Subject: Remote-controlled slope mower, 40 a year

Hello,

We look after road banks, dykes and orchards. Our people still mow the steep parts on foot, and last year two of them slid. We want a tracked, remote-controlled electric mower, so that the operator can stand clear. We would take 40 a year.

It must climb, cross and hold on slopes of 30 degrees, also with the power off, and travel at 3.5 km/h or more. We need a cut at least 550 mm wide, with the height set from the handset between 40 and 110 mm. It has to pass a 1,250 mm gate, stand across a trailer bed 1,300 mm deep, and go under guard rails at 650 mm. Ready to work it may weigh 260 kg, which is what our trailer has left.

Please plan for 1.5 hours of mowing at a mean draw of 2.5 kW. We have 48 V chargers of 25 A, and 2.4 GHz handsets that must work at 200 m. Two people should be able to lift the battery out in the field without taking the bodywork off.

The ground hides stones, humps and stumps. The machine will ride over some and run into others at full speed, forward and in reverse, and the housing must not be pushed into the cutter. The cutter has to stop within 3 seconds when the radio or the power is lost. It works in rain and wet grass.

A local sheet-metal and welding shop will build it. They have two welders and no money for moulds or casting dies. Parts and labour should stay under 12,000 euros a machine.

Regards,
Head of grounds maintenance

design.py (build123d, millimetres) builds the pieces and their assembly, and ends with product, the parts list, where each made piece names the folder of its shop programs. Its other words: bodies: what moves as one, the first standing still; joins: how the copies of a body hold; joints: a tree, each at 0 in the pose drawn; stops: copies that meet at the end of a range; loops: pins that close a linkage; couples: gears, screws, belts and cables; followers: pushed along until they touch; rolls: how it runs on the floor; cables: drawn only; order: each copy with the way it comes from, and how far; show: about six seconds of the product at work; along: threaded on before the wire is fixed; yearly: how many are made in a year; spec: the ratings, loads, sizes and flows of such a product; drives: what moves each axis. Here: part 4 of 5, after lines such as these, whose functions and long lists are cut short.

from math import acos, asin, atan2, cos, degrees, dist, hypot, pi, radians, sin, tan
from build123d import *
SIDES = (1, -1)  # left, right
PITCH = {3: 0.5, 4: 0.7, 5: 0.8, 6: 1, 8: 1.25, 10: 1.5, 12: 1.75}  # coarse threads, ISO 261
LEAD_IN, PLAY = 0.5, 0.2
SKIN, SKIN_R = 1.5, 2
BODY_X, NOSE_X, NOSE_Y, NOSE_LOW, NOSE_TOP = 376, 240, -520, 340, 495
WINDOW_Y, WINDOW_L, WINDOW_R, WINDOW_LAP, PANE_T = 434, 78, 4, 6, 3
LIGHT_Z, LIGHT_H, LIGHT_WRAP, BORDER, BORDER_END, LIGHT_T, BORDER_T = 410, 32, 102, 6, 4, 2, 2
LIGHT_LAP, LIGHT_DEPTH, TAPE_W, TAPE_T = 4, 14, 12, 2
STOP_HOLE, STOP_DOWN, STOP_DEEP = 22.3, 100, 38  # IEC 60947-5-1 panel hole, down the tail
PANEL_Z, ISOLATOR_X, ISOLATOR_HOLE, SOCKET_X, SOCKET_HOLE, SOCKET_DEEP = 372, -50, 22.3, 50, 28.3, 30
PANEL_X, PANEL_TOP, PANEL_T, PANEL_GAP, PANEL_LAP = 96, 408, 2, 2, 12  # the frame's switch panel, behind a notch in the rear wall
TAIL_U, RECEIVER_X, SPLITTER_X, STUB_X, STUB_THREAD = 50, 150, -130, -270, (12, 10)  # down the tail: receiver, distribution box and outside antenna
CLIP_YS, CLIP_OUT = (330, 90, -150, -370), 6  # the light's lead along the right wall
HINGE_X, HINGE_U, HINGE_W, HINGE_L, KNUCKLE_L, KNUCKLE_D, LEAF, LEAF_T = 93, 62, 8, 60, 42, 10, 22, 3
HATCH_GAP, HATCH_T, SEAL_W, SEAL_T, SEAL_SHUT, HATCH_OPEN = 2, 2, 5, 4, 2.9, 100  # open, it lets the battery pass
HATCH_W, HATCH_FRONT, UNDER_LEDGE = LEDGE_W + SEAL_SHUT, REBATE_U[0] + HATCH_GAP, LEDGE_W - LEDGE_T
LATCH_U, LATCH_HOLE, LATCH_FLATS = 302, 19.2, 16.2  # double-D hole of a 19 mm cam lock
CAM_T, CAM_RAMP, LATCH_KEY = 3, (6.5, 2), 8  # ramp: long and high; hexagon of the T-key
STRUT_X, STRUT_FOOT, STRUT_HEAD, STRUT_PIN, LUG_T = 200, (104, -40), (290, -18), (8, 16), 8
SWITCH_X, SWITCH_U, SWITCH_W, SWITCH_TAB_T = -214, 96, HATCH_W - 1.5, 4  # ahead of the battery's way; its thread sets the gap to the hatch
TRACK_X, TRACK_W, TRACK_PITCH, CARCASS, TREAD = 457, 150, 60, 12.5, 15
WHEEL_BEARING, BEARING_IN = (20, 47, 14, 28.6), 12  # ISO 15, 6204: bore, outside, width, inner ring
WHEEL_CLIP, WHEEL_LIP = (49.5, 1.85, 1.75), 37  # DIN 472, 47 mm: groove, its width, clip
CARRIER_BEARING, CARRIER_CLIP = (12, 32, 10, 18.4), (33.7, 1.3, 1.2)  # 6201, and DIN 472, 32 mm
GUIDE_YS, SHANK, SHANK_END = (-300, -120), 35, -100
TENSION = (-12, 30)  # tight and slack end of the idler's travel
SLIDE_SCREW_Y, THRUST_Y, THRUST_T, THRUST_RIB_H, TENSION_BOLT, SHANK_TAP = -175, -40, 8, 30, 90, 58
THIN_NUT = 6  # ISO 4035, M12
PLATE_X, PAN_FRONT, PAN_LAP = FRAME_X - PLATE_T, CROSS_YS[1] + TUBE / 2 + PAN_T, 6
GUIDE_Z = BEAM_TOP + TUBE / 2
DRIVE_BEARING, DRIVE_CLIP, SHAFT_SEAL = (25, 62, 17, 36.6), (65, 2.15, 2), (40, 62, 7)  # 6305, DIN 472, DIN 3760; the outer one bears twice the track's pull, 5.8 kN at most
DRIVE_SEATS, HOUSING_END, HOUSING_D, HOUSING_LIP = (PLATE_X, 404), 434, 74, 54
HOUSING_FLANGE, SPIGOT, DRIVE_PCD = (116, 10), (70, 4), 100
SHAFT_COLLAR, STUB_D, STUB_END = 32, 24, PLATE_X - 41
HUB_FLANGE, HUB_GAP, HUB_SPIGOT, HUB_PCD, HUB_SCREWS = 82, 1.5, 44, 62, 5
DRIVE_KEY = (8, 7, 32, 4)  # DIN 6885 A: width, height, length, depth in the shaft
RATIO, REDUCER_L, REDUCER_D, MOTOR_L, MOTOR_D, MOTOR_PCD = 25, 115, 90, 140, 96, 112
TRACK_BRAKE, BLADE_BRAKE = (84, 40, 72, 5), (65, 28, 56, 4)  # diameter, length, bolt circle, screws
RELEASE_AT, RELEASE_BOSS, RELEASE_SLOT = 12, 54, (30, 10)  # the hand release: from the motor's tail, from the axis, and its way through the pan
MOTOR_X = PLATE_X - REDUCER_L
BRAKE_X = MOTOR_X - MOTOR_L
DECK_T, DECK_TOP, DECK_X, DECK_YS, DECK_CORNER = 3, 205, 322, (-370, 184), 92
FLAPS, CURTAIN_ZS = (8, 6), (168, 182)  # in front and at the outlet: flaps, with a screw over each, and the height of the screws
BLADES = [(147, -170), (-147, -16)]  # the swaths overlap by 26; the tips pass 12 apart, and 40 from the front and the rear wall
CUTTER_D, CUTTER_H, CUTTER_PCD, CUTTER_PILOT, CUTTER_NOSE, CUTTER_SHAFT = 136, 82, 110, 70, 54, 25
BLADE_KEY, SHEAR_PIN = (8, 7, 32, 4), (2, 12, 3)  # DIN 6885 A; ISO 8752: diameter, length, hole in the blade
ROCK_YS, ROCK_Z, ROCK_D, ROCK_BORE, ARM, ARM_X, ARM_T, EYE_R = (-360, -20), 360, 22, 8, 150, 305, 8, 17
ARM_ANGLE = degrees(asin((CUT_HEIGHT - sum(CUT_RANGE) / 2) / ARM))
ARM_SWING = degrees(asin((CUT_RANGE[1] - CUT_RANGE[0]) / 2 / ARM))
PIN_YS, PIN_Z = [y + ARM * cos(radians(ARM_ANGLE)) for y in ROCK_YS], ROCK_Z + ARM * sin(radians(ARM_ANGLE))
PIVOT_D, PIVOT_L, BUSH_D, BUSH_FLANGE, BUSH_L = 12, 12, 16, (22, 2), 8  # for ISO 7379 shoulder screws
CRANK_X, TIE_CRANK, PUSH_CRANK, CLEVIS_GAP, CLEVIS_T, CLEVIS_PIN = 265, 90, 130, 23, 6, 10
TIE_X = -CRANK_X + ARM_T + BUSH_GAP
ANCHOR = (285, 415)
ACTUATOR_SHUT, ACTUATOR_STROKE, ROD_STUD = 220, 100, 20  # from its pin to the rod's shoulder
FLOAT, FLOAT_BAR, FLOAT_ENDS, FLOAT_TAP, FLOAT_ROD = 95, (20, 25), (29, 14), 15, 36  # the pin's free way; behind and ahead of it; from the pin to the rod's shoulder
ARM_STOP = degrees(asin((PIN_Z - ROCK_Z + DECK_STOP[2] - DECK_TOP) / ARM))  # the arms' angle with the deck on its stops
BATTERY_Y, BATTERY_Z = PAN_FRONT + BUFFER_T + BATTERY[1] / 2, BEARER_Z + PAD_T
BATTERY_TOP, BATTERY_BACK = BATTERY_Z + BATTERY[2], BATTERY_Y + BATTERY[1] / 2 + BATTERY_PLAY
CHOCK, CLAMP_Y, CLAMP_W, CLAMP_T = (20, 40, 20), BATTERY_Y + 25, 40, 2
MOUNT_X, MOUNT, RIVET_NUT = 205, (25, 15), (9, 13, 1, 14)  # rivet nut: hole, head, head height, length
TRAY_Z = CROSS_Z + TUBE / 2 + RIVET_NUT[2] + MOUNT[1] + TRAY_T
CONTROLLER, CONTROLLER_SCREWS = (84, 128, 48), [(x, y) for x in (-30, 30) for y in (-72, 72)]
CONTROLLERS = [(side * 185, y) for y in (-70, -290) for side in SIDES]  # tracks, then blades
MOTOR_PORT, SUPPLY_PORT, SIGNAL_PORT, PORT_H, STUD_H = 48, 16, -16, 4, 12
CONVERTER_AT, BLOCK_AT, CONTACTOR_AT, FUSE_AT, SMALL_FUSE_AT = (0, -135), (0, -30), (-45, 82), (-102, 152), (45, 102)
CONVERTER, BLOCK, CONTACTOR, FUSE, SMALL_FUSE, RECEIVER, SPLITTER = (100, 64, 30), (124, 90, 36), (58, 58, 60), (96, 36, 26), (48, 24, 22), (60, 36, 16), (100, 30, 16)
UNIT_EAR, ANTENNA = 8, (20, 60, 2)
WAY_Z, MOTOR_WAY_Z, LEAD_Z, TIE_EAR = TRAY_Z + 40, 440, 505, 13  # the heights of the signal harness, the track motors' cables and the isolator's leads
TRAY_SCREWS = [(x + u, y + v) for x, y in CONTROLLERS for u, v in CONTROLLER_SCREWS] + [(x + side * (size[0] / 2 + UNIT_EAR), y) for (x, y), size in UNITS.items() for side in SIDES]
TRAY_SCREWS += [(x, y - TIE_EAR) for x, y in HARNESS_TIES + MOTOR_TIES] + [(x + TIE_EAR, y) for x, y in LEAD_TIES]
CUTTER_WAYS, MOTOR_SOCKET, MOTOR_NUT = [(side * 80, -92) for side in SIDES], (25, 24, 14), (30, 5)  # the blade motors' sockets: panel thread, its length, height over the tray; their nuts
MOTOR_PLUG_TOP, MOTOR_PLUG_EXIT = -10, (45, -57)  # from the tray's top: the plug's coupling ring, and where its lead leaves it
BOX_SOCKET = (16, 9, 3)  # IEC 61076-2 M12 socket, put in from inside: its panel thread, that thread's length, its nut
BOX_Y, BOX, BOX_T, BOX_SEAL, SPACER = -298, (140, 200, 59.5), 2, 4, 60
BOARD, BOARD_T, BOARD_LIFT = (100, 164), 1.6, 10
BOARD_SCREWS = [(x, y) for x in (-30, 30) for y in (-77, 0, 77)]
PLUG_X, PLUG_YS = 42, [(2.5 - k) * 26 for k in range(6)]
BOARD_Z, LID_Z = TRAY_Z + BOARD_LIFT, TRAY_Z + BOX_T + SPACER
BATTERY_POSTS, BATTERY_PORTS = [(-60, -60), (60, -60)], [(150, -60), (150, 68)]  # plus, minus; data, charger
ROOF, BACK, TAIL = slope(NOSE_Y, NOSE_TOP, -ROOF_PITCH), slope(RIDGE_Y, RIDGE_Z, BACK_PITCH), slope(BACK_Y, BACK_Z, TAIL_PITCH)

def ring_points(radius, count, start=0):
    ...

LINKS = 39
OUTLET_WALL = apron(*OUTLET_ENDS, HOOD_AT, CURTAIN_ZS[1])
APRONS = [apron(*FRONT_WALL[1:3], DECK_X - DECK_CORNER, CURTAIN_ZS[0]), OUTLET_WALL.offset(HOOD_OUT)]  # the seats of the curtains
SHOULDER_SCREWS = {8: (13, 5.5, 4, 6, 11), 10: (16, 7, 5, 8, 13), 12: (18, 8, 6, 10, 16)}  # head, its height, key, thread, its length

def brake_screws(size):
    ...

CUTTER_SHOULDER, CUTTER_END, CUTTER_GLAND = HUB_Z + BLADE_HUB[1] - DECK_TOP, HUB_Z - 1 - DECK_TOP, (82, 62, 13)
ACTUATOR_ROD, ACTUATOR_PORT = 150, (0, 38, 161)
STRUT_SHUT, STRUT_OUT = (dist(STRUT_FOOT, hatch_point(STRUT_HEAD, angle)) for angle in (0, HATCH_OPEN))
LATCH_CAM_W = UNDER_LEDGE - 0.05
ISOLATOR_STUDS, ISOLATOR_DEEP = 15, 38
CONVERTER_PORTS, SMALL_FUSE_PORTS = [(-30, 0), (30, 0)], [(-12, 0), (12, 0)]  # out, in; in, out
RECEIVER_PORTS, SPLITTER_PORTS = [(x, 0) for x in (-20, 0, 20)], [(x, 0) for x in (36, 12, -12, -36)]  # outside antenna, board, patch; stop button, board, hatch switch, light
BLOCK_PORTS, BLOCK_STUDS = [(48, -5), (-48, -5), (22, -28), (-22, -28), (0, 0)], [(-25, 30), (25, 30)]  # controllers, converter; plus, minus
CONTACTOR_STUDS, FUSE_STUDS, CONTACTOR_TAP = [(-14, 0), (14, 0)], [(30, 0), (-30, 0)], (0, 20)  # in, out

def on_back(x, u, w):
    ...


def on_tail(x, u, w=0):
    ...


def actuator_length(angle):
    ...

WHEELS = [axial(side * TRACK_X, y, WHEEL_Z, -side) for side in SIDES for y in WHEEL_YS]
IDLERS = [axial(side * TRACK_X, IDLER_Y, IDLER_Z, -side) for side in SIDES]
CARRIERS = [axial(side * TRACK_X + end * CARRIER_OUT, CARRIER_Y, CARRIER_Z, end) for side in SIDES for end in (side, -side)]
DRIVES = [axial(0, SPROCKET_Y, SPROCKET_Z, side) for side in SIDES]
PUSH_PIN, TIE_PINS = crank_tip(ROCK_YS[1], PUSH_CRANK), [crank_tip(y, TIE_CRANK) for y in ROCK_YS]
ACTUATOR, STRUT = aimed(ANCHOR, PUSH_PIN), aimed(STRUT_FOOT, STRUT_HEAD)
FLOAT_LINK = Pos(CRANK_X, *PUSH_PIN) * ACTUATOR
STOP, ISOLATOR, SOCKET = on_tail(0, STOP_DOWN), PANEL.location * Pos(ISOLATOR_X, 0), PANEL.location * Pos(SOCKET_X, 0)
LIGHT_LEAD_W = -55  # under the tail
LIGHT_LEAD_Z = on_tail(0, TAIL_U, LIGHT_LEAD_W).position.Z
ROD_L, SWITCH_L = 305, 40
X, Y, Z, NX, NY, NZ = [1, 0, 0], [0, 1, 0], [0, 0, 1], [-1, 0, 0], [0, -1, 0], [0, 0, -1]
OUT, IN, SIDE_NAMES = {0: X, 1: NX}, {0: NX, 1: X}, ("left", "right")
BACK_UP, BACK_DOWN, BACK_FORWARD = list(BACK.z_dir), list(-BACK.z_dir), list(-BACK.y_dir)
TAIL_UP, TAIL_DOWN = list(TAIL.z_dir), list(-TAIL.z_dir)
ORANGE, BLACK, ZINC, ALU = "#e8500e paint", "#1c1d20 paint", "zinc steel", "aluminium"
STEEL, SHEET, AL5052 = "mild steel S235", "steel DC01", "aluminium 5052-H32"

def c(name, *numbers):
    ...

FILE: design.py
def each(name, count, group=0):
    """The copies of a piece in the given one of its groups of count."""
    return c(name, *range(group * count + 1, (group + 1) * count + 1))


def spot(place, *local):
    return [round(v, 3) for v in (place * Pos(*local or (0, 0, 0))).position]


def made(material, finish, *names):
    return {name: {"folder": name.lower().replace(" ", "_"), "material": material, "finish": finish} for name in names}


def bought(name, finish=None, grams=None, *threads, **more):
    return {"bought": name, **({"finish": finish} if finish else {}), **({"grams": grams} if grams else {}), **({"threads": list(threads)} if threads else {}), **more}


def thread(male, d, z0, z1, at=(0, 0), pitch=None):
    return {"male": male, "d": d, "pitch": pitch or PITCH[d], "from": [*at, z0], "to": [*at, z1]}


def shoulder(d, length):
    *_, size, tip = SHOULDER_SCREWS[d]
    return bought(f"ISO 7379 shoulder screw {d} x {length}", ZINC, None, thread(True, size, -length, -length - tip), material="steel")


REDUCER = f"planetary reducer {RATIO}:1, frame 90, 150 N m, hollow keyed output {STUB_D}"
TRACK_MOTOR = "brushless motor 48 V 1000 W 3000 rpm 3.2 N m with Hall sensor encoder, IP65"
BRAKE = "spring-applied brake 6 N m, 12 V 15 W, with latching hand release and a switch that opens as soon as the release is moved, IP65"
SMALL_BRAKE = "spring-applied brake 1.5 N m, 12 V 11 W, for 5000 rpm, IP65"  # it stops a spindle of 0.007 kg m2 in 2 s
BLADE_MOTOR = "brushless mower motor 48 V 1500 W 3600 rpm 4 N m with Hall sensor encoder and sealed ball bearings, IP65"
LIFT = f"linear actuator 12 V 36 W 1500 N, stroke {ACTUATOR_STROKE}, self-locking lead screw, rod end M10, with limit switches and potentiometer, IP65"
MOTOR_POLES = "3 poles of 70 A and 8 for signals"
LATCH = f"quarter-turn cam lock 19 mm with detent, worked by a hexagon T-key {LATCH_KEY}"

pieces = {
    **made(STEEL, BLACK, "Rail", "Cross tube", "Rear tube", "Post", "Drive plate", "Belly pan", "Outrigger", "Track beam", "Guide tube", "Thrust lug", "Carrier post", "Carrier axle", "Rock shaft lug",
           "Anchor plate", "Body lug", "Battery chock", "Fork shank", "Idler", "Deck", "Front hanger", "Rear hanger", "Curtain strip", "Lift arm", "Tie crank", "Push crank", "Tie rod", "Battery clamp",
           "Beam bulkhead", "Thrust rib", "Post gusset", "Corner gusset", "Fender bracket", "Deck stop", "Switch panel", "Front skirt", "Rear skirt", "Deck rib",
           "Outlet strip", "Cross member", "Battery bearer", "Battery stop", "Lever guard"),
    **made("structural steel S355", BLACK, "Idler fork", "Rock shaft", "Skid", "Long skid", "Front rim", "Rear rim", "Outlet bar"),
    **made("aluminium 6061-T6", BLACK, "Bearing housing"),
    **made(SHEET, BLACK, "Slotted guard"),
    **made(STEEL, ZINC, "Road wheel", "Bearing spacer", "Clamp sleeve"),
    **made("steel C45", ZINC, "Wheel axle", "Idler axle", "Sprocket hub", "Drive shaft", "Blade hub", "Float link"),
    **made("steel C45", "#3a3c40 paint", "Axle bush"),
    **made("alloy steel 42CrMo4", ZINC, "Sprocket"),
    **made("wear steel 450 HB", BLACK, "Blade"),
    **made(SHEET, ORANGE, "Roof", "Nose", "Left side", "Right side", "Left fender", "Right fender", "Light channel", "Hatch", "Hatch rib", "Hatch ledge"),
    **made(STEEL, ORANGE, "Body tab", "Roof rib", "Cross rib", "Hinge rib", "Roof lug", "Lug web", "Hinge pad", "Hatch lug", "Switch tab"),
    **made(AL5052, ALU, "Electrics tray", "Control box", "Box end", "Box lid"),
    **made("PA6", "#e6e2c8 plastic", "Carrier roller"),
    **made("acetal (POM)", "white plastic", "Pivot bush"),
    **made("acrylic", "#c9d6ff plastic", "Light diffuser"),
    **made("acrylic", "black plastic", "Radio window"),
    **made("acrylic", "#8c2a12 plastic", "Side reflector"),
    **made("rubber EPDM", "black rubber", "Curtain", "Outlet curtain", "Battery pad", "Battery buffer", "Light border"),
    **made("foam", "black rubber", "Hatch seal", "Box gasket", "Clamp pad"),
    **made("FR4", "green plastic", "Control board"),
    "Track": bought(f"endless rubber track {TRACK_W} x {TRACK_PITCH} x {LINKS} with steel cores and cords", "#17181b rubber", 9000, material="rubber NR"),
    **{f"{name} bearing {ring} ring": bought(f"sealed ball bearing {size}-2RS C3", "steel", round(grams * share), material="bearing steel 100Cr6")
       for name, size, grams in (("Wheel", 6204, 110), ("Outboard", 6004, 69), ("Carrier", 6201, 38), ("Drive", 6305, 230)) for ring, share in (("inner", 0.35), ("outer", 0.65))},
    **{f"{name} circlip": bought(f"DIN 472 circlip {size[1]} x {clip[2]}", "stainless steel", material="stainless spring steel 301", flexible=True)
       for name, size, clip in (("Wheel", WHEEL_BEARING, WHEEL_CLIP), ("Carrier", CARRIER_BEARING, CARRIER_CLIP), ("Drive", DRIVE_BEARING, DRIVE_CLIP))},
    "Shaft seal": bought("DIN 3760 double-lip shaft seal {} x {} x {}".format(*SHAFT_SEAL), "black rubber", 20, material="rubber NBR"),
    **{name: bought("DIN 6885 A parallel key {} x {} x {}".format(*key), "steel", material="steel C45") for name, key in (("Hub key", DRIVE_KEY), ("Reducer key", DRIVE_KEY), ("Blade key", BLADE_KEY))},
    "Reducer case": bought(REDUCER, ALU, 2300, *[thread(False, 8, PLATE_X, PLATE_X - 16, at) for at in ring_points(DRIVE_PCD / 2, 4, 45)], *[thread(False, 6, MOTOR_X, MOTOR_X + 16, at) for at in ring_points(MOTOR_PCD / 2, 4, 45)]),
    "Reducer output": bought(REDUCER, "steel", 1000),
    "Reducer input": bought(REDUCER, "steel", 130),
    "Track motor stator": bought(TRACK_MOTOR, BLACK, 3000, *[thread(False, 5, BRAKE_X, BRAKE_X + 14, at) for at in ring_points(TRACK_BRAKE[2] / 2, 6)]),
    "Track motor rotor": bought(TRACK_MOTOR, "steel", 1400),
    "Brake magnet": bought(BRAKE, ZINC, 920, {"male": False, "d": 8, "pitch": PITCH[8], "from": [-RELEASE_BOSS, 0, RELEASE_AT], "to": [12 - RELEASE_BOSS, 0, RELEASE_AT]}),
    "Release lever": bought("screw-in lever M8 with ball knob, for a brake's hand release", "#c8201a plastic", 25, thread(True, 8, 0, -10)),
    "Brake disc": bought(BRAKE, "steel", 100),
    "Blade brake magnet": bought(SMALL_BRAKE, ZINC, 420),
    "Blade brake disc": bought(SMALL_BRAKE, "steel", 50),
    "Blade motor stator": bought(BLADE_MOTOR, "#8f9294 paint", 3600, *[thread(False, 8, 0, 16, at) for at in ring_points(CUTTER_PCD / 2, 4, 45)], *[thread(False, 4, CUTTER_H, CUTTER_H - 10, at) for at in brake_screws(BLADE_BRAKE)]),
    "Blade motor rotor": bought(BLADE_MOTOR, "steel", 1800, thread(False, 10, CUTTER_END, CUTTER_END + 28)),
    "Shear pin": bought("ISO 8752 spring pin {} x {}".format(*SHEAR_PIN), "blackened steel", material="spring steel"),
    "Blade washer": bought("friction disc washer 10.5 x 56 x 3 for mower blades", ZINC, material="spring steel"),
    "Actuator case": bought(LIFT, ALU, 1000),
    "Actuator rod": bought(LIFT, "stainless steel", 200, thread(True, 10, 0, ROD_STUD)),
    "Battery": bought("lithium iron phosphate battery 48 V 80 Ah, 200 A lasting, 300 A peak, with management board, protection and thermistor, IP65", "#2b3440 paint", 35000),
    "Track motor controller": bought("brushless motor controller 48 V, 25 A lasting, 50 A peak, with current and temperature sensing and safe torque off, IP65", ALU, 600),
    "Blade motor controller": bought("brushless motor controller 48 V, 40 A lasting, 80 A peak, with brake output and safe torque off, IP65", ALU, 650),
    "Converter": bought("DC-DC converter 48 V to 12 V 150 W with input fuse, IP67", ALU, 300),
    "Fuse block": bought("fused distribution block 58 V 300 A, two 60 A and two 80 A ways, with minus bar, IP66", "black plastic", 400),
    "Contactor": bought("contactor 48 V 300 A, coil 12 V 6 W, with precharge resistor, mirror contact and a tap on its input, IP67", "black plastic", 450),
    "Main fuse": bought("fuse 58 V 250 A in a sealed holder, IP66", "black plastic", 120),
    "Converter fuse": bought("fuse 58 V 5 A in a sealed holder", "black plastic", 30),
    "Receiver": bought("radio receiver 2.4 GHz, 5 V, 10 channels with fail-safe, two antennas, range 300 m, IP65", "black plastic", 25),
    "Antenna": bought("adhesive patch antenna 2.4 GHz", "black plastic", 4),
    "Outside antenna": bought("stub antenna 2.4 GHz for a panel, M12, IP67", "black plastic", 15, thread(True, STUB_THREAD[0], -1, -STUB_THREAD[1], pitch=1)),
    "Antenna nut": bought("ISO4035 M12x1"),
    "Distribution box": bought("passive distribution box with four M12 sockets, 30 V 4 A, IP67", "black plastic", 90),
    "Cable clip": bought("adhesive cable clip 5", "black plastic", material="PA6"),
    "LED tape": bought("LED tape 12 V 9 W, cool white, IP67", "white plastic", 25, material="silicone"),
    "Stop button": bought("emergency stop button 22 mm, mushroom 40, two opening contacts 24 V 5 A, IP65", "#c8201a plastic", 60, thread(True, 22, -1, -14, pitch=1.5)),
    "Isolator": bought("battery isolator switch 48 V 300 A, IP66", "black plastic", 200, thread(True, 22, 1, 18, pitch=1.5)),
    "Isolator key": bought("key for a battery isolator", "#c8201a plastic", 15),
    "Panel nut": bought("panel nut M22 x 1.5", "black plastic", 4, thread(False, 22, 0, 5, pitch=1.5)),
    "Charge socket": bought("charge socket 58 V 30 A, 2 poles, with cap, IP67", "black plastic", 45, thread(True, 28, -1, -14, pitch=1.5)),
    "Socket nut": bought("panel nut M28 x 1.5", "black plastic", 5, thread(False, 28, 0, 5, pitch=1.5)),
    "Hatch switch": bought("inductive safety switch M12, 12 V, IP67", "stainless steel", 25, thread(True, 12, 0, -SWITCH_L, pitch=1)),
    "Switch nut": bought("ISO4035 M12x1"),
    **{name: bought(f"butt hinge {HINGE_L} x {2 * LEAF}, one leaf to weld", ORANGE, material=STEEL) for name in ("Hinge base", "Hinge leaf")},
    "Gas strut tube": bought("gas strut 6/15, 80 N, with eyes", BLACK, 70),
    "Gas strut rod": bought("gas strut 6/15, 80 N, with eyes", "chrome", 40),
    "Latch body": bought(LATCH, ORANGE, 14, thread(True, 19, HATCH_W + HATCH_T, LATCH_CAM_W + PLAY, pitch=1)),
    "Latch spindle": bought(LATCH, ORANGE, 7, thread(False, 4, LATCH_CAM_W - CAM_T + PLAY, LATCH_CAM_W + 5.5)),
    "Latch cam": bought("cam 31 with lead-in ramps, for a quarter-turn cam lock", ZINC, material="steel"),
    "Latch nut": bought("lock nut M19 x 1", ZINC, 4, thread(False, 19, 0, 4, pitch=1)),
    "Rivet nut": bought("blind rivet nut M6", ZINC, 4, thread(False, 6, RIVET_NUT[2], -RIVET_NUT[3]), material="steel"),
    "Rubber mount": bought("rubber buffer 25 x 15, M6 stud and M6 thread", "black rubber", 25, thread(True, 6, 0, -12), thread(False, 6, MOUNT[1], MOUNT[1] - 8)),
    "Box spacer": bought(f"hexagon spacer M4 x {SPACER}, stud and thread", "stainless steel", 18, thread(True, 4, 0, -8), thread(False, 4, SPACER, SPACER - 12)),
    "Box socket": bought("M12 panel socket for rear mounting, keyed, with lead and JST plug, IP67; 4 A a pin, the supply's 12 A", "nickel", 16, thread(True, BOX_SOCKET[0], 0, BOX_SOCKET[1], pitch=1.5)),
    "Box socket nut": bought(f"panel nut M{BOX_SOCKET[0]} x 1.5", "nickel", 3, thread(False, BOX_SOCKET[0], 0, BOX_SOCKET[2], pitch=1.5)),
    "Motor socket": bought(f"panel socket M{MOTOR_SOCKET[0]}, {MOTOR_POLES}, with lead, IP67", "nickel", 80, thread(True, MOTOR_SOCKET[0], 0, -MOTOR_SOCKET[1], pitch=1.5)),
    "Motor socket nut": bought(f"panel nut M{MOTOR_SOCKET[0]} x 1.5", "nickel", 10, thread(False, MOTOR_SOCKET[0], 0, MOTOR_NUT[1], pitch=1.5)),
    "Motor plug": bought(f"angled plug with coupling ring M{MOTOR_SOCKET[0]}, {MOTOR_POLES}, for cable to 17, IP67", "nickel", 140, thread(False, MOTOR_SOCKET[0], MOTOR_PLUG_TOP, -MOTOR_SOCKET[1], pitch=1.5)),
    **{f"{name} stand-off": bought(f"screw-on cable stand-off with tie, {z - TRAY_Z:.0f} high", "black plastic", material="PA6") for name, z in (("Harness", WAY_Z), ("Motor cable", MOTOR_WAY_Z), ("Lead", LEAD_Z))},
    "Terminal boot": bought("insulating boot for an M8 stud terminal", "black rubber", material="rubber EPDM"),
    **{name: bought("ISO 7093 large washer M6", ZINC, material="steel") for name in ("Carrier washer", "Rear body washer")},
    "Latch washer": bought("ISO 7093 large washer M4", ZINC, material="steel"),
    "Hub washer": bought("ISO 7094 large washer M10", ZINC, material="steel"),
    "Pivot screw, thread lock": shoulder(PIVOT_D, PIVOT_L),
    "Clevis pin": shoulder(CLEVIS_PIN, 35),
    "Strut pin, thread lock": shoulder(*STRUT_PIN),
    "Axle screw, thread lock": bought("ISO7380 M10x25", "#3a3c40 paint"),
    "Curtain screw, thread lock": bought("ISO7380 M6x16", "#3a3c40 paint"),
    "Guard screw, thread lock": bought("ISO7380 M5x8", "#3a3c40 paint"),
    "Rear body screw, thread lock": bought("ISO7380 M6x12"),
    "Lever guard screw, thread lock": bought("ISO7380 M6x12"),
    "Hinge screw, thread lock": bought("ISO10642 M4x10", ORANGE),
    **{name: bought(size) for name, size in {
        "Slide screw, thread lock": "ISO4762 M8x16", "Tension bolt": f"ISO4017 M12x{TENSION_BOLT}", "Jam nut": "ISO4035 M12", "Tension lock nut": "ISO4035 M12", "Carrier screw, thread lock": "ISO7380 M6x12",
        "Sprocket screw, thread lock": "ISO7380 M8x25", "Hub bolt, thread lock": "ISO4017 M10x20", "Drive screw, thread lock": "ISO4762 M8x30", "Motor screw, thread lock": "ISO4762 M6x20",
        "Brake screw, thread lock": "ISO4762 M5x50", "Blade motor screw, thread lock": "ISO7380 M8x16", "Blade bolt, thread lock": "ISO4017 M10x30", "Clevis nut": "ISO7040 M8",
        "Clamp rod, thread lock": f"ROD M8x{ROD_L}", "Clamp nut": "ISO7040 M8", "Tray screw, thread lock": "ISO7380 M6x10", "Tray nut": "CLINCH M5", "Unit screw, thread lock": "ISO4762 M5x10",
        "Board standoff": f"STANDOFF M3x{BOARD_LIFT}", "Board screw, thread lock": "ISO4762 M3x6", "Box nut": "CLINCH M4", "Lid screw, thread lock": "ISO7380 M4x8", "Body screw, thread lock": "ISO4762 M8x10",
        "Guard nut": "CLINCH M5", "Curtain nut": "CLINCH M6", "Lever guard nut": "CLINCH M6", "Pivot nut": "ISO4035 M10", "Latch screw, thread lock": "ISO7380 M4x8",
        "Blade brake screw, thread lock": "ISO4762 M4x35", "Float link nut": "ISO4035 M10", "Tail screw": "ISO7380 M5x16", "Tail nut": "ISO7040 M5"}.items()},
}

pieces["Fork shank"]["threads"] = [{"male": False, "d": 12, "pitch": PITCH[12], "from": [0, 0, 0], "to": [0, -SHANK_TAP, 0]}]
pieces["Float link"]["threads"] = [thread(False, 10, -FLOAT_ENDS[0], FLOAT_TAP - FLOAT_ENDS[0])]
pieces["Battery chock"]["threads"] = [thread(False, 8, 0, CHOCK[2])]
pieces["Switch tab"]["threads"] = [thread(False, 12, 0, -SWITCH_TAB_T, pitch=1)]

bodies, joints, joins, couples, order = {"frame": []}, [], [], [], []


def joint(name, on, copies, at, axis=X, kind="hinge", **more):
    bodies[name] = copies
    joints.append({"name": name, "type": kind, "on": on, "moves": name, "at": list(at), "axis": axis, **more})


def join(how, to, *copies):
    joins.extend([copy, to, how] for copy in copies)


def put(copies, way=None, travel=60):
    return {"put": [copies] if isinstance(copies, str) else copies, **({"from": way, "travel": travel} if way else {})}


def group(name, *steps):
    return {"group": name, "steps": list(steps)}


def both_sides(name, travel=60, count=1, ways=OUT):
    return [put(each(name, count, s), ways[s], travel) for s in (0, 1)]


# The frame is one weldment (MAG)
order += [group("pan", put("Belly pan-1"), put(each("Lever guard nut", 2), NY), put("Cross member-1", Z, 240), put("Battery bearer-1", Z, 240), put(each("Battery chock", 2), Z, 240)),
          put("Rail-1"), put("Rear tube-1", NX), put("Rail-2", NX), put(each("Cross tube", 2), Z), put(each("Post", 2), NZ), put(each("Drive plate", 2), NZ), put("@pan", NZ, 240),
          put("Battery stop-1", Z), put(each("Rock shaft lug", 4), Z), put(each("Anchor plate", 2), Z, 100), put(each("Body lug", 2), Z), *both_sides("Outrigger", count=2), *both_sides("Track beam"),
          put(each("Beam bulkhead", 2), NZ, 110), put(each("Corner gusset", 2), NZ), *both_sides("Fender bracket", count=3), put(each("Guide tube", 2), Z), put(each("Post gusset", 2), Y),
          put(each("Thrust lug", 2), Z), put(each("Carrier post", 2), Z), put(each("Thrust rib", 4), Z), *both_sides("Carrier axle", 100), *both_sides("Deck stop", ways=IN), put("Switch panel-1", Z),
          put(each("Rivet nut", 4), Z)]

for s, side in enumerate(SIDES):
    k, hand = s + 1, SIDE_NAMES[s]
    join("weld", f"Rail-{k}", "Rear tube-1", *each("Cross tube", 2), f"Post-{k}", f"Drive plate-{k}", *c("Rock shaft lug", k, k + 2), *each("Fender bracket", 3, s), f"Corner gusset-{k}")
    join("weld", "Cross tube-1", f"Corner gusset-{k}")
    join("weld", f"Drive plate-{k}", "Belly pan-1", "Cross member-1")
    join("weld", f"Post-{k}", f"Outrigger-{2 * k - 1}", f"Deck stop-{k}")
    join("weld", f"Drive plate-{k}", f"Outrigger-{2 * k}")
    join("weld", f"Track beam-{k}", *each("Outrigger", 2, s), f"Guide tube-{k}", f"Thrust lug-{k}", f"Carrier post-{k}", f"Beam bulkhead-{k}", f"Post gusset-{k}", *each("Thrust rib", 2, s))
    join("weld", f"Post gusset-{k}", f"Post-{k}", f"Guide tube-{k}")
    join("weld", f"Thrust lug-{k}", *each("Thrust rib", 2, s))
    join("weld", f"Carrier post-{k}", f"Carrier axle-{k}", *each("Thrust rib", 2, s))
    join("weld", "Cross tube-2", f"Anchor plate-{k}")
    join("crimp", f"Cross tube-{k}", *each("Rivet nut", 2, s))
join("weld", "Rear tube-1", "Belly pan-1", *each("Body lug", 2), "Switch panel-1", "Battery stop-1")
join("weld", "Belly pan-1", "Cross tube-2", "Cross member-1")
join("weld", "Battery bearer-1", "Belly pan-1", "Cross member-1", *each("Battery chock", 2))
join("press", "Belly pan-1", *each("Lever guard nut", 2))


def bearing_copies(name, k):
    return [f"{name} bearing inner ring-{k}", f"{name} bearing outer ring-{k}"]


def spool_unit(n, name, wheel, axle_copy, s):
    """The n-th wheel with its axle, bearings and circlip, as a group."""
    rings, clip = [f"{kind} bearing outer ring-{n + 1}" for kind in ("Outboard", "Wheel")], f"Wheel circlip-{n + 1}"
    join("press", wheel, *rings)
    join("snap", wheel, clip)
    order.append(group(name, put(wheel), put(bearing_copies("Outboard", n + 1), IN[s], 80), put(axle_copy, IN[s], 110), put(bearing_copies("Wheel", n + 1), IN[s]), put(clip, IN[s])))
    return [wheel, *rings, clip]


def axle_screws(n, s):
    return [put(f"{name}-{2 * n + end}", ways[s], travel) for end, ways in ((1, IN), (2, OUT)) for name, travel in (("Axle bush", 12), ("Axle screw, thread lock", 27))]


for s, side in enumerate(SIDES):
    k, hand = s + 1, SIDE_NAMES[s]
    sprocket, fork, track = f"{hand} sprocket", f"{hand} tension", f"Track-{k}"

    # Drive: motor, brake and reducer inside the frame, bearing housing and sprocket outside
    joint(sprocket, "frame", [f"Drive shaft-{k}", *each("Drive bearing inner ring", 2, s), f"Hub key-{k}", f"Reducer key-{k}", f"Sprocket hub-{k}", f"Sprocket-{k}", *each("Sprocket screw, thread lock", HUB_SCREWS, s),
                              f"Hub washer-{k}", f"Hub bolt, thread lock-{k}", f"Reducer output-{k}"], spot(DRIVES[s], 0, 0, sum(DRIVE_SEATS) / 2))
    joint(f"{hand} track motor", "frame", [f"Track motor rotor-{k}", f"Reducer input-{k}", f"Brake disc-{k}"], spot(DRIVES[s], 0, 0, (MOTOR_X + BRAKE_X) / 2))
    couples.append({"follows": f"{hand} track motor", "drive": sprocket, "ratio": RATIO, "between": [f"Reducer input-{k}", f"Reducer output-{k}"], "unit": True})
    join("press", f"Drive shaft-{k}", *each("Drive bearing inner ring", 2, s))
    join("press", f"Bearing housing-{k}", f"Shaft seal-{k}")
    join("snap", f"Bearing housing-{k}", f"Drive circlip-{k}")
    order += [group(f"{hand} axle unit", put(f"Drive shaft-{k}"), put(bearing_copies("Drive", 2 * k - 1), IN[s]), put(f"Bearing spacer-{k}", OUT[s], 100), put(bearing_copies("Drive", 2 * k), OUT[s]), put([f"Hub key-{k}", f"Reducer key-{k}"], Z, 20),
                    put(f"Bearing housing-{k}", IN[s], 120), put(f"Drive circlip-{k}", OUT[s]), put(f"Shaft seal-{k}", OUT[s])),
              group(f"{hand} gear motor", put([f"Reducer case-{k}", f"Reducer output-{k}", f"Reducer input-{k}"]), put([f"Track motor stator-{k}", f"Track motor rotor-{k}"], IN[s]),
                    put(each("Motor screw, thread lock", 4, s), IN[s], 30), put([f"Brake magnet-{k}", f"Brake disc-{k}"], IN[s]), put(each("Brake screw, thread lock", 3, s), IN[s])),
              {"put": [f"@{hand} gear motor"], "path": [[-36 * side, 0, 0], [0, 0, 50], [0, -110, 0], [0, 0, 400]]}, put(f"@{hand} axle unit", OUT[s], 150), put(each("Drive screw, thread lock", 4, s), OUT[s], 40), put(f"Release lever-{k}", Y, 30),
              put(f"Sprocket hub-{k}", OUT[s]), put(f"Hub washer-{k}", OUT[s]), put(f"Hub bolt, thread lock-{k}", OUT[s]), put(f"Sprocket-{k}", OUT[s], 80), put(each("Sprocket screw, thread lock", HUB_SCREWS, s), OUT[s])]

    # Road wheels and carrier rollers
    for n in range(4 * s, 4 * s + 4):
        name = f"{hand} road wheel {n % 4 + 1}"
        joint(name, "frame", spool_unit(n, name, f"Road wheel-{n + 1}", f"Wheel axle-{n + 1}", s), spot(WHEELS[n]))
        order += [put(f"@{name}", NZ, 130), *axle_screws(n, s)]
        couples.append({"follows": name, "drive": sprocket, "between": [f"Road wheel-{n + 1}", f"Sprocket-{k}"], "belt": track})
    for n, outward, inward, where in ((2 * s + 1, OUT[s], IN[s], "outer"), (2 * s + 2, IN[s], OUT[s], "inner")):
        name, roller = f"{hand} {where} carrier", f"Carrier roller-{n}"
        joint(name, "frame", [roller, f"Carrier bearing outer ring-{n}", f"Carrier circlip-{n}"], spot(CARRIERS[n - 1]))
        join("press", roller, f"Carrier bearing outer ring-{n}")
        join("snap", roller, f"Carrier circlip-{n}")
        order += [group(name, put(roller), put(bearing_copies("Carrier", n), inward), put(f"Carrier circlip-{n}", inward)), put(f"@{name}", outward, 30),
                  put(f"Carrier washer-{n}", outward, 20), put(f"Carrier screw, thread lock-{n}", outward, 20)]
        couples.append({"follows": name, "drive": sprocket, "between": [roller, f"Sprocket-{k}"], "belt": track})

    # Idler on its sliding fork; the bolt turns in the thrust lug and pushes the shank, and the lock nut keeps the setting
    n, name, unlocked = 8 + s, f"{hand} idler", {f"{hand} lock nut": 360 * (THRUST_Y - THRUST_T / 2 - 3 * THIN_NUT - SHANK_END) / PITCH[12]}
    joint(fork, "frame", [f"Idler fork-{k}", f"Fork shank-{k}", f"Slide screw, thread lock-{k}", f"Idler axle-{k}", f"Wheel bearing inner ring-{n + 1}", f"Outboard bearing inner ring-{n + 1}",
                          *each("Axle bush", 2, n), *each("Axle screw, thread lock", 2, n)],
          (side * TRACK_X, sum(GUIDE_YS) / 2, GUIDE_Z), Y, "slide", range=list(TENSION), after=unlocked)
    joint(f"{hand} tension bolt", "frame", [f"Tension bolt-{k}", *each("Jam nut", 2, s)], (side * TRACK_X, THRUST_Y, GUIDE_Z), Y, range=[360 * t / PITCH[12] for t in (-TENSION[1], -TENSION[0])], after=unlocked)
    joint(f"{hand} lock nut", f"{hand} tension bolt", [f"Tension lock nut-{k}"], (side * TRACK_X, SHANK_END, GUIDE_Z), Y, "screw", pitch=PITCH[12], range=[0, *unlocked.values()])
    couples.append({"follows": fork, "drive": f"{hand} tension bolt", "ratio": -PITCH[12] / 360, "between": [f"Fork shank-{k}", f"Tension bolt-{k}"]})
    joint(name, fork, spool_unit(n, name, f"Idler-{k}", f"Idler axle-{k}", s), spot(IDLERS[s]))
    couples.append({"follows": name, "drive": sprocket, "between": [f"Idler-{k}", f"Sprocket-{k}"], "belt": track})
    join("weld", f"Idler fork-{k}", f"Fork shank-{k}")
    order += [group(f"{hand} fork", put(f"Fork shank-{k}"), put(f"Idler fork-{k}", NY), put(f"@{name}", NY, 130), *axle_screws(n, s)),
              {"put": [f"Jam nut-{2 * k - 1}"], "from": Z, "travel": 40}, {"put": [f"Jam nut-{2 * k}"], "from": Z, "travel": 40}, {"put": [f"Tension bolt-{k}"], "path": [[0, 175, 0], [150 * side, 0, 0]]},
              {"put": [f"Tension lock nut-{k}"], "path": [[0, -20, 0], [0, -240, 0]]}, put(f"@{hand} fork", NY, 260), put(f"Slide screw, thread lock-{k}", OUT[s], 30)]
    # With the idler drawn back and the outer carrier roller unscrewed, the endless band is levered over the wheels; the sprocket goes in with it, and is screwed on last
    order.append({"put": [track], "in_place": "wound"})
order += [put("Lever guard-1", Y), put(each("Lever guard screw, thread lock", 2), Y)]

# Lift: the actuator pushes the rear rock shaft round, and the tie rod turns the front one. The deck hangs on the actuator by its weight alone, and rides up on its skids and rims
RIMS, SKIDS, CURTAINS = ["Front rim-1", "Rear rim-1"], ["Skid-1", "Long skid-1"], [("Curtain-1", "Curtain strip-1"), ("Outlet curtain-1", "Outlet strip-1")]
CURTAIN_ROWS = [range(1, FLAPS[0] + 1), range(FLAPS[0] + 1, sum(FLAPS) + 1)]
PIVOT, SKIRTS, PUSH_WAY = "Pivot screw, thread lock", ["Front skirt-1", "Rear skirt-1"], spot(ACTUATOR, 0, 0, 1)
# Bushes 7 and 8 are free on their screws and slide in the rear hangers' slots; they are listed with the rear shaft
joint("rear rock shaft", "frame", ["Rock shaft-2", *each("Lift arm", 2, 1), "Tie crank-2", *each("Push crank", 2), *c(PIVOT, 3, 4, 7, 8, 10), *c("Pivot nut", 3, 4, 6), *c("Pivot bush", 7, 8)], (0, ROCK_YS[1], ROCK_Z))
joint("front rock shaft", "frame", ["Rock shaft-1", *each("Lift arm", 2), "Tie crank-1", *c(PIVOT, 1, 2, 5, 6, 9), *c("Pivot nut", 1, 2, 5)], (0, ROCK_YS[0], ROCK_Z))
joint("tie rod", "rear rock shaft", ["Tie rod-1", *c("Pivot bush", 9, 10)], (TIE_X, *TIE_PINS[1]))
joint("deck", "front rock shaft", ["Deck-1", *SKIRTS, "Outlet bar-1", *RIMS, *SKIDS, *each("Deck rib", 2), *each("Front hanger", 2), *each("Rear hanger", 2), *c("Pivot bush", 5, 6), *CURTAINS[0], *CURTAINS[1],
                                   *each("Curtain screw, thread lock", sum(FLAPS)), *each("Curtain nut", sum(FLAPS)), *each("Guard nut", 4), "Slotted guard-1", *each("Guard screw, thread lock", 4), *each("Blade motor stator", 2),
                                   *each("Blade motor screw, thread lock", 8), *each("Blade brake magnet", 2), *each("Blade brake screw, thread lock", 6)], (0, PIN_YS[0], PIN_Z))
joint("actuator", "frame", ["Actuator case-1"], (CRANK_X, *ANCHOR))
LIFT_RANGE = [actuator_length(angle) - actuator_length(ARM_ANGLE) for angle in (-ARM_SWING, ARM_SWING)]
FLOAT_WAY = actuator_length(ARM_STOP) - actuator_length(-ARM_SWING)  # from the lowest cut to the frame's stops, which the deck meets before the pin meets the slot's end
joint("deck lift", "actuator", ["Actuator rod-1", "Float link-1", "Float link nut-1"], spot(FLOAT_LINK, 0, 0, -FLOAT_ROD), PUSH_WAY, "slide", range=LIFT_RANGE)
joint("deck float", "deck lift", ["Clevis pin-2", "Clevis nut-2"], (CRANK_X, *PUSH_PIN), PUSH_WAY, "turn-slide", about=X, range={"slide": [0, FLOAT_WAY], "turn": [-ARM_SWING, ARM_SWING]}, after={"deck lift": LIFT_RANGE[0]}, holds_by="load")
for s, name in enumerate(("front", "rear")):
    k, arms = s + 1, each("Lift arm", 2, s)
    cranks = [put("Push crank-2", X, 120), put("Push crank-1", X, 120)] if s else []
    join("weld", f"Rock shaft-{k}", *arms, f"Tie crank-{k}", *(each("Push crank", 2) if s else []))
    order += [put(f"Pivot bush-{2 * k - 1}", NX, 20), put(f"Pivot bush-{2 * k}", X, 20),
              group(f"{name} shaft", put(f"Rock shaft-{k}"), put(f"Tie crank-{k}", NX, 120), *cranks, put(arms[0], X), put(arms[1], NX)),
              put(f"@{name} shaft", Z, 100), put(f"{PIVOT}-{2 * k - 1}", X, 40), put(f"{PIVOT}-{2 * k}", NX, 40)]
    joint(f"{name} blade", "deck", [f"Blade motor rotor-{k}", f"Blade key-{k}", f"Blade hub-{k}", *each("Shear pin", 2, s), f"Blade-{k}", f"Blade washer-{k}", f"Blade bolt, thread lock-{k}", f"Blade brake disc-{k}"], (*BLADES[s], DECK_TOP), Z)
    join("press", f"Blade hub-{k}", *each("Shear pin", 2, s))
    join("weld", "Deck-1", SKIRTS[s], f"Deck rib-{k}", f"Front hanger-{k}", f"Rear hanger-{k}")
    join("weld", f"Front hanger-{k}", f"Rear hanger-{k}")
    join("weld", SKIDS[s], *SKIRTS, *RIMS)
    join("weld", SKIRTS[s], RIMS[s])
    join("press", (SKIRTS[0], "Deck-1")[s], *c("Curtain nut", *CURTAIN_ROWS[s]))
    join("press", f"Front hanger-{k}", f"Pivot bush-{4 + k}")
joins += [[f"Pivot bush-{k}", f"Rock shaft lug-{k}", "press"] for k in range(1, 5)]
join("weld", *SKIRTS)
join("weld", "Rear skirt-1", "Outlet bar-1")
join("press", "Deck-1", *each("Guard nut", 4))
join("press", "Tie rod-1", *c("Pivot bush", 9, 10))
order += [
    group("tie", put("Tie rod-1"), put(c("Pivot bush", 9, 10), NX)), put("@tie", Z), put(c(PIVOT, 9, 10), X, 40), put(c("Pivot nut", 5, 6), NX, 12),
    group("lift", put(["Actuator case-1", "Actuator rod-1"]), put("Float link nut-1", PUSH_WAY), put("Float link-1", PUSH_WAY)), put("@lift", Z, 100), put(each("Clevis pin", 2), NX), put(each("Clevis nut", 2), X, 20),
    group("cutter", put("Deck-1"), put(each("Guard nut", 4), NZ), put(c("Curtain nut", *CURTAIN_ROWS[1]), list(-APRONS[1].z_dir)), put(SKIRTS[0], NZ), put(c("Curtain nut", *CURTAIN_ROWS[0]), Y),
          put(SKIRTS[1], NZ, 110), put("Outlet bar-1", list(OUTLET_WALL.z_dir)), put(RIMS, NZ), put(SKIDS, NZ), put(each("Deck rib", 2), Z), put(each("Front hanger", 2), Z), put(each("Rear hanger", 2), Z),
          put(c("Pivot bush", 5, 7), X), put(c("Pivot bush", 6, 8), NX), put("Slotted guard-1", Z), put(each("Guard screw, thread lock", 4), Z),
          *[put(copies, list(wall.z_dir)) for wall, curtain, row in zip(APRONS, CURTAINS, CURTAIN_ROWS) for copies in (*curtain, c("Curtain screw, thread lock", *row))],
          *[step for k in (1, 2) for step in (put([f"Blade motor stator-{k}", f"Blade motor rotor-{k}"], Z, 120), put(each("Blade motor screw, thread lock", 4, k - 1), NZ),
                                              put([f"Blade brake magnet-{k}", f"Blade brake disc-{k}"], Z), put(each("Blade brake screw, thread lock", 3, k - 1), Z),
                                              put(f"Blade key-{k}", NY if k == 1 else Y, 20), put(f"Blade hub-{k}", NZ), put(each("Shear pin", 2, k - 1), NZ))]),
    put("@cutter", NZ, 320), *[{"put": c(PIVOT, 5 + s, 7 + s), "path": [[-80 * side, 0, 0], [0, 0, 250]]} for s, side in enumerate(SIDES)],
    put(c("Pivot nut", 1, 3), X, 12), put(c("Pivot nut", 2, 4), NX, 12)]

# Electrics: the tray shields them from the cutter, and the body from rain
join("press", "Electrics tray-1", *each("Tray nut", len(TRAY_SCREWS)), *each("Box nut", 4))
for k, terminals in enumerate(("Battery-1", "Main fuse-1", "Contactor-1", "Fuse block-1", "Isolator-1")):
    join("press", terminals, *each("Terminal boot", 2, k))
join("press", "Control box-1", *each("Board standoff", len(BOARD_SCREWS)))
join("weld", "Control box-1", *each("Box end", 2))
join("glue", "Box lid-1", "Box gasket-1")
join("glue", "Belly pan-1", *each("Battery buffer", 2))
join("glue", "Battery clamp-1", "Clamp pad-1")
join("glue", "Battery bearer-1", *each("Battery pad", 2))
order += [
    put("Isolator-1", NY), put("Panel nut-2", Y), put("Isolator key-1", Y), put(each("Terminal boot", 2, 4), NY), put("Charge socket-1", Y), put("Socket nut-1", NY),
    group("box", put("Control box-1"), put(each("Box end", 2), Z), put(each("Board standoff", len(BOARD_SCREWS)), NZ), *both_sides("Box socket", 20, len(PLUG_YS), IN), *both_sides("Box socket nut", 20, len(PLUG_YS)),
          put("Control board-1", Z, 80), put(each("Board screw, thread lock", len(BOARD_SCREWS)), Z, 80)),
    group("lid", put("Box lid-1"), put("Box gasket-1", NZ)),
    group("tray", put("Electrics tray-1"), put(each("Tray nut", len(TRAY_SCREWS)) + each("Box nut", 4), NZ), put(each("Motor socket", 2), Z),
          put(each("Motor socket nut", 2), NZ), put([*each("Harness stand-off", 4), *each("Motor cable stand-off", 2), *each("Lead stand-off", 2)], Z),
          put([*each("Track motor controller", 2), *each("Blade motor controller", 2), "Converter-1", "Fuse block-1", "Contactor-1", "Main fuse-1", "Converter fuse-1"], Z), put(each("Unit screw, thread lock", len(TRAY_SCREWS)), Z),
          put("@box", Z), put(each("Box spacer", 4), Z, 80), put("@lid", Z), put(each("Lid screw, thread lock", 4), Z)),
    put(each("Rubber mount", 4), Z), put("@tray", Z, 200), put(each("Tray screw, thread lock", 4), Z),
    *[{"put": [f"Motor plug-{s + 1}"], "path": [[0, 0, -16], [-CUTTER_WAYS[s][0], 0, 0], [0, 0, -36], [0, -450, 0]]} for s in (0, 1)],
    group("clamp", put("Battery clamp-1"), put("Clamp pad-1", NZ)),
    put(each("Battery pad", 2), Z, 320), put(each("Battery buffer", 2), Y), put(each("Clamp rod, thread lock", 2), Z), put(each("Clamp sleeve", 2), Z, 300),
    put("Battery-1", Z, 320), put("@clamp", Z), put(each("Clamp nut", 2), Z), put(each("Terminal boot", 8), Z)]

# Body: one weldment (TIG, seams ground flush), open below, with the hatch in its rear slope; it lifts off after four screws and two plugs, which are reached through the hatch
joint("hatch", "frame", ["Hatch-1", *each("Hatch rib", 2), *each("Hinge leaf", 2), "Hatch lug-1", "Strut pin, thread lock-2", "Latch body-1", "Latch nut-1"], spot(on_back(0, HINGE_U, HINGE_W)),
      range=[0, HATCH_OPEN], after={"latch": 90}, holds_by=["Gas strut tube-1", "Gas strut rod-1"])
joint("latch", "hatch", ["Latch spindle-1", "Latch cam-1", "Latch washer-1", "Latch screw, thread lock-1"], spot(on_back(0, LATCH_U, 0)), BACK_UP, range=[0, 90], holds_by=["Latch body-1", "Latch spindle-1"])
joint("strut", "frame", ["Gas strut tube-1"], spot(on_back(STRUT_X, *STRUT_FOOT)))
joint("strut rod", "strut", ["Gas strut rod-1"], spot(on_back(STRUT_X, *STRUT_HEAD)), spot(Location((0, 0, 0), BACK.location.orientation) * STRUT, 0, 0, 1), "slide", range=[-3, STRUT_OUT - STRUT_SHUT])
join("weld", "Roof-1", "Nose-1", "Left side-1", "Right side-1", *each("Roof rib", 2), "Hinge rib-1", *each("Cross rib", 2), *each("Hinge pad", 2))
for rib in each("Roof rib", 2):
    join("weld", rib, "Hinge rib-1", *each("Cross rib", 2), "Hatch ledge-1")
join("weld", "Hatch ledge-1", "Hinge rib-1", "Cross rib-1", "Roof lug-1", "Switch tab-1")
join("weld", "Hinge rib-1", "Roof lug-1", *each("Hinge pad", 2))
join("weld", "Lug web-1", "Roof lug-1", "Roof rib-1")
join("weld", "Roof rib-2", "Switch tab-1")
join("weld", "Nose-1", "Left side-1", "Right side-1", "Light channel-1")
join("weld", "Left side-1", "Left fender-1", "Body tab-1")
join("weld", "Right side-1", "Right fender-1", "Body tab-2")
join("weld", "Hatch-1", *each("Hatch rib", 2), *each("Hinge leaf", 2), "Hatch lug-1")
join("glue", "Hatch ledge-1", "Hatch seal-1")
join("glue", "Light channel-1", "LED tape-1")
join("glue", "Light border-1", "Nose-1", "Light diffuser-1")
join("glue", "Left side-1", "Radio window-1", "Side reflector-1")
join("glue", "Right side-1", "Side reflector-2", *each("Cable clip", len(CLIP_YS)))
join("glue", "Radio window-1", "Antenna-1")
join("press", "Isolator-1", "Isolator key-1")
order += [
    group("service hatch", put("Hatch-1"), put(["Hatch lug-1", *each("Hatch rib", 2)], BACK_DOWN), *[put([f"Hinge base-{k}", f"Hinge leaf-{k}"], BACK_FORWARD) for k in (1, 2)], put(["Latch body-1", "Latch spindle-1"], BACK_UP), put("Latch nut-1", BACK_DOWN)),
    group("body", put("Roof-1"), put(each("Roof rib", 2), NZ), put(["Hinge rib-1", "Cross rib-1"], BACK_DOWN), put("Cross rib-2", NZ), put("Hatch ledge-1", BACK_DOWN), put(["Roof lug-1", "Switch tab-1", *each("Hinge pad", 2)], BACK_DOWN), put("Lug web-1", BACK_DOWN),
          put("Left side-1", X), put("Right side-1", NX), put("Nose-1", NY), put("Light channel-1", Y),
          *both_sides("Body tab", ways=IN), put(["Left fender-1", "Right fender-1"], NZ), put("LED tape-1", NY), put("Light border-1", NY), put("Light diffuser-1", NY),
          put(["Radio window-1", "Side reflector-1"], NX), put("Side reflector-2", X), put("Antenna-1", NX),
          put("Stop button-1", TAIL_UP), put("Panel nut-1", TAIL_DOWN), put("Outside antenna-1", TAIL_UP), put("Antenna nut-1", TAIL_DOWN), put(["Receiver-1", "Distribution box-1"], TAIL_DOWN),
          put(each("Tail screw", 4), TAIL_UP), put(each("Tail nut", 4), TAIL_DOWN), put(each("Cable clip", len(CLIP_YS)), X),
          put("Hatch switch-1", BACK_DOWN), put("Switch nut-1", BACK_DOWN), put("Hatch seal-1", BACK_UP), put("@service hatch", BACK_UP), put(each("Hinge screw, thread lock", 4), BACK_UP),
          put("Latch cam-1", BACK_DOWN), put("Latch washer-1", BACK_DOWN), put("Latch screw, thread lock-1", BACK_DOWN), put(["Gas strut tube-1", "Gas strut rod-1"], BACK_DOWN), put(each("Strut pin, thread lock", 2), NX)),
    put("@body", Z, 300), put(each("Body screw, thread lock", 2), NZ), put(each("Rear body washer", 2), Y), put(each("Rear body screw, thread lock", 2), Y),
    put(each("Blade", 2), NZ), put(each("Blade washer", 2), NZ), put(each("Blade bolt, thread lock", 2), NZ)]

# Wiring
POWER_D, MOTOR_CABLE_D, BLADE_CABLE_D, CHARGE_D, SIGNAL_D, WIRE_D, COAX_D, BEND_RATIO = 12, 12, 16, 8, 5, 4, 3, 3.3
ARCH_Z, LANE, LANE_PITCH, PLUG_H, RED = 481, 101, 5.2, 10, "#b8231b rubber"
LOW_CABLE_Z, MOTOR_CABLE_Z, PAST_CLAMP_X, BLADE_ARCH_Z, BOW = 262, 290, 232, 492, (150, 122)  # the bow: out from the plug, and across
TRUNK_X, TRUNK_Z, FEED_X, FEED_Z, DATA_Z, CHARGE_Z = 210, 468, 62, 450, 452, 460
PLUGS = [["receiver", "battery", "left brake", "actuator", "left track", "left blade"],  # from the rear
         ["supply", "contactor", "body", "right brake", "right track", "right blade"]]


def cable(d, *points, finish="black rubber", on="frame", moving=None):
    """A cable on a body, along a polyline with rounded corners; moving is the body that carries its last bend and straight."""
    points, through = [Vector(p) for p in points], []
    ways = [(b - a).normalized() for a, b in zip(points, points[1:])]
    for corner, before, after in zip(points[1:], ways, ways[1:]):
        setback = BEND_RATIO * d * tan(radians(before.get_angle(after) / 2))
        through += [(corner - before * setback, before), (corner + after * setback, after)]
    through = [(points[0], ways[0]), *through, (points[-1], ways[-1])]
    return {"d": d, "finish": finish, "through": [[moving if moving and k >= len(through) - 3 else on, [round(v, 2) for v in at], [round(v, 4) for v in way]] for k, (at, way) in enumerate(through)]}


def terminal(at, size, place, high=PORT_H):
    return at[0] + place[0], at[1] + place[1], TRAY_Z + size[2] + high


def port(k, y):
    return terminal(CONTROLLERS[k], CONTROLLER, (0, y))


def over(point, z=ARCH_Z):
    return point[0], point[1], z


def arch(start, end, z=ARCH_Z):
    return start, over(start, z), over(end, z), end


def plug(name):
    """From a plug on the board to the socket in the box's wall, and from there into its lane."""
    s, k = next((s, row.index(name)) for s, row in enumerate(PLUGS) if name in row)
    top = (SIDES[s] * PLUG_X, BOX_Y + PLUG_YS[k], BOARD_Z + BOARD_T + PLUG_H)
    return top, over(top, WAY_Z), (SIDES[s] * (LANE + k * LANE_PITCH), top[1], WAY_Z)


def to_rear(name, y, z):
    """Along its lane to the rear of the tray, where it climbs to z."""
    x = plug(name)[2][0]
    return *plug(name), (x, 110, WAY_Z), (x, 160, z), (x, y, z)


PLUS, MINUS = [(x, BATTERY_Y + y, BATTERY_TOP + STUD_H) for x, y in BATTERY_POSTS]
DATA, CHARGER = [(x, BATTERY_Y + y, BATTERY_TOP + PORT_H) for x, y in BATTERY_PORTS]
FUSE_IN, FUSE_OUT = [terminal(FUSE_AT, FUSE, at, STUD_H) for at in FUSE_STUDS]
CONTACTOR_IN, CONTACTOR_OUT = [terminal(CONTACTOR_AT, CONTACTOR, at, STUD_H) for at in CONTACTOR_STUDS]
BLOCK_PLUS, BLOCK_MINUS = [terminal(BLOCK_AT, BLOCK, at, STUD_H) for at in BLOCK_STUDS]
BLOCK_WAYS = [terminal(BLOCK_AT, BLOCK, at) for at in BLOCK_PORTS]
CONVERTER_OUT, CONVERTER_IN = [terminal(CONVERTER_AT, CONVERTER, at) for at in CONVERTER_PORTS]
FEED_IN, FEED_OUT = [terminal(SMALL_FUSE_AT, SMALL_FUSE, at) for at in SMALL_FUSE_PORTS]
STUB_COAX, RADIO, PATCH_COAX = [RECEIVER_X + x for x, _ in RECEIVER_PORTS]
STOP_LEAD, BODY_TRUNK, SWITCH_LEAD, LIGHT_LEAD = [SPLITTER_X + x for x, _ in SPLITTER_PORTS]


def isolator_lead(stud, y, x, end):
    """Round the right side of the battery, which stays free to be lifted out."""
    start = spot(ISOLATOR, stud * ISOLATOR_STUDS, 0, -ISOLATOR_DEEP - STUD_H)
    return cable(POWER_D, start, (start[0], y, PANEL_Z), (x, y, PANEL_Z), (x, 250, PANEL_Z), (x, 250, LEAD_Z), (x, end[1], LEAD_Z), over(end, LEAD_Z), end, finish=RED)


def from_tail(x, w):
    """Out of a socket of the receiver or the distribution box, down to w under the tail."""
    return spot(on_tail(x, TAIL_U, -RECEIVER[2] - PORT_H)), spot(on_tail(x, TAIL_U, w))


def trunk(name, side, x):
    """One of the two cables between frame and body; it passes beside the battery, and is plugged in through the hatch."""
    return cable(SIGNAL_D, *to_rear(name, 198, TRUNK_Z), (side * TRUNK_X, 198, TRUNK_Z), (side * TRUNK_X, 398, TRUNK_Z), *from_tail(x, -90)[::-1])


STOP_END, SWITCH_END, SOCKET_END = spot(STOP, 0, 0, SKIN - STOP_DEEP), spot(on_back(SWITCH_X, SWITCH_U, SWITCH_W - SWITCH_L)), spot(SOCKET, 0, 0, PANEL_T - SOCKET_DEEP)
SWITCH_BEND = spot(on_back(SWITCH_X, SWITCH_U, -SWITCH_L - 23))
LIFT_PORT, LIFT_BEND = (spot(Pos(CRANK_X, *ANCHOR) * ACTUATOR * Pos(0, 0, ahead), *ACTUATOR_PORT) for ahead in (0, 45))
TAPE_Y, LIFT_LANE, WALL_X = NOSE_Y + LIGHT_DEPTH - SKIN - TAPE_T - 0.7, plug("actuator")[2][0], CLIP_OUT - BODY_X

# 48 V, 130 A lasting, 260 A peak: battery (200 A, 300 A peak) > main fuse (250 A) > isolator > contactor > fuse block (each 300 A) > four controllers; minus: battery > fuse block.
#   35 mm2, and 2 x 10 mm2 to each track controller (50 A peak, 60 A fuse) and blade controller (80 A peak, 80 A fuse).
#   Each reaches its motor by one cable with three phases and the Hall sensors. A blade's has 3 x 6 mm2, and the brake's cores too; it is parted at a socket in the tray,
#   whose plug is reached from the front over the lowered deck, so that deck, motor and tray each come out with no lead cut.
#   The motors brake into the battery, 840 W down a slope of 30 degrees. Its charge from the socket, at its own port, ends at 95 %, which leaves room for 15 minutes of that;
#   should it refuse more, the board stops the machine on its spring brakes.
# 12 V, 10 A: isolator > contactor's tap > 5 A fuse > converter > control board > body (1.5 A fuse: LED tape 0.8 A, stop button, hatch switch), and two safety relays in series.
#   The first is held through one contact of the stop button, the hatch switch and a watchdog on the receiver's pulses, which end when the radio is lost or its stop is pressed;
#   the second through the button's other contact, the switches of both brakes' hand releases (in each brake's cable) and a watchdog on the processor:
#   with a brake latched off, nothing starts. The processor reads each stage and the contactor's mirror contact before a start.
# 12 V behind these relays, 8.6 A at most: contactor coil (0.5 A), two track brakes (1.3 A each), two blade brakes (0.9 A each), the four controllers' safe-torque-off inputs,
#   and the lift actuator (3 A, two reversing relays; its potentiometer is in the same cable). Without it all five drives are dead, and all four brakes close.
#   The lift has its own self-resetting 5 A fuse, and a chopper that holds its draw to 3.7 A at a start or against a jammed deck, so that the whole 12 V rail stays under 9.5 A;
#   the processor reads that current, and ends a stall after half a second.
# 5 V, 1 A: regulator on the board > receiver, and 3.3 V for processor, tilt sensor and potentiometer. Controllers and battery are on the board's CAN bus.
cables = [
    cable(POWER_D, *arch(PLUS, FUSE_IN), finish=RED),
    isolator_lead(1, 410, -250, FUSE_OUT),
    isolator_lead(-1, 428, -270, CONTACTOR_IN),
    cable(POWER_D, *arch(CONTACTOR_OUT, BLOCK_PLUS, LEAD_Z), finish=RED),
    cable(POWER_D, *arch(MINUS, BLOCK_MINUS)),
    *[cable(POWER_D, *arch(BLOCK_WAYS[k], port(k, SUPPLY_PORT))) for k in range(4)],
    cable(CHARGE_D, SOCKET_END, (SOCKET_X, 455, PANEL_Z), (SOCKET_X, 455, CHARGE_Z), over(CHARGER, CHARGE_Z), CHARGER),
    cable(WIRE_D, *arch(terminal(CONTACTOR_AT, CONTACTOR, CONTACTOR_TAP), FEED_IN, 468), finish=RED),
    cable(WIRE_D, FEED_OUT, over(FEED_OUT, FEED_Z), (FEED_X, 60, FEED_Z), (FEED_X, -100, FEED_Z), (CONVERTER_IN[0] + 4, CONVERTER_IN[1], FEED_Z), (CONVERTER_IN[0] + 4, *CONVERTER_IN[1:]), finish=RED),
    cable(WIRE_D, *arch(BLOCK_WAYS[4], (CONVERTER_IN[0] - 4, *CONVERTER_IN[1:]), 443)),
    cable(SIGNAL_D, *plug("supply"), (-LANE, -190, WAY_Z), (-60, CONVERTER_OUT[1], 440), over(CONVERTER_OUT, 440), CONVERTER_OUT),
    cable(SIGNAL_D, *plug("contactor"), (plug("contactor")[2][0], CONTACTOR_AT[1], WAY_Z), (CONTACTOR_AT[0] - CONTACTOR[0] / 2, CONTACTOR_AT[1], WAY_Z)),
    cable(SIGNAL_D, *to_rear("battery", DATA[1], DATA_Z), over(DATA, DATA_Z), DATA),
    cable(SIGNAL_D, *plug("actuator"), (LIFT_LANE, LIFT_BEND[1], WAY_Z), (LIFT_LANE, *LIFT_BEND[1:]), LIFT_BEND, LIFT_PORT, moving="actuator"),
    trunk("receiver", 1, RADIO),
    trunk("body", -1, BODY_TRUNK),
    # These five stay in the body
    cable(COAX_D, *from_tail(PATCH_COAX, -52), spot(on_tail(BODY_X - PANE_T - ANTENNA[2], TAIL_U, -52))),
    cable(COAX_D, *from_tail(STUB_COAX, -34), *[spot(on_tail(x, u, -34)) for x, u in ((STUB_COAX, 20), (STUB_X, 20), (STUB_X, TAIL_U))], spot(on_tail(STUB_X, TAIL_U, SKIN - STUB_THREAD[1]))),
    cable(SIGNAL_D, *from_tail(STOP_LEAD, -60), spot(STOP, 0, 0, -60), STOP_END),
    cable(SIGNAL_D, *from_tail(SWITCH_LEAD, -66), (SWITCH_X, 400, SWITCH_BEND[2]), SWITCH_BEND, SWITCH_END),
    cable(SIGNAL_D, *from_tail(LIGHT_LEAD, LIGHT_LEAD_W), spot(on_tail(WALL_X, TAIL_U, LIGHT_LEAD_W)), (WALL_X, -420, LIGHT_LEAD_Z), (-200, TAPE_Y, 446), (-200, TAPE_Y, LIGHT_Z + TAPE_W / 2)),
]
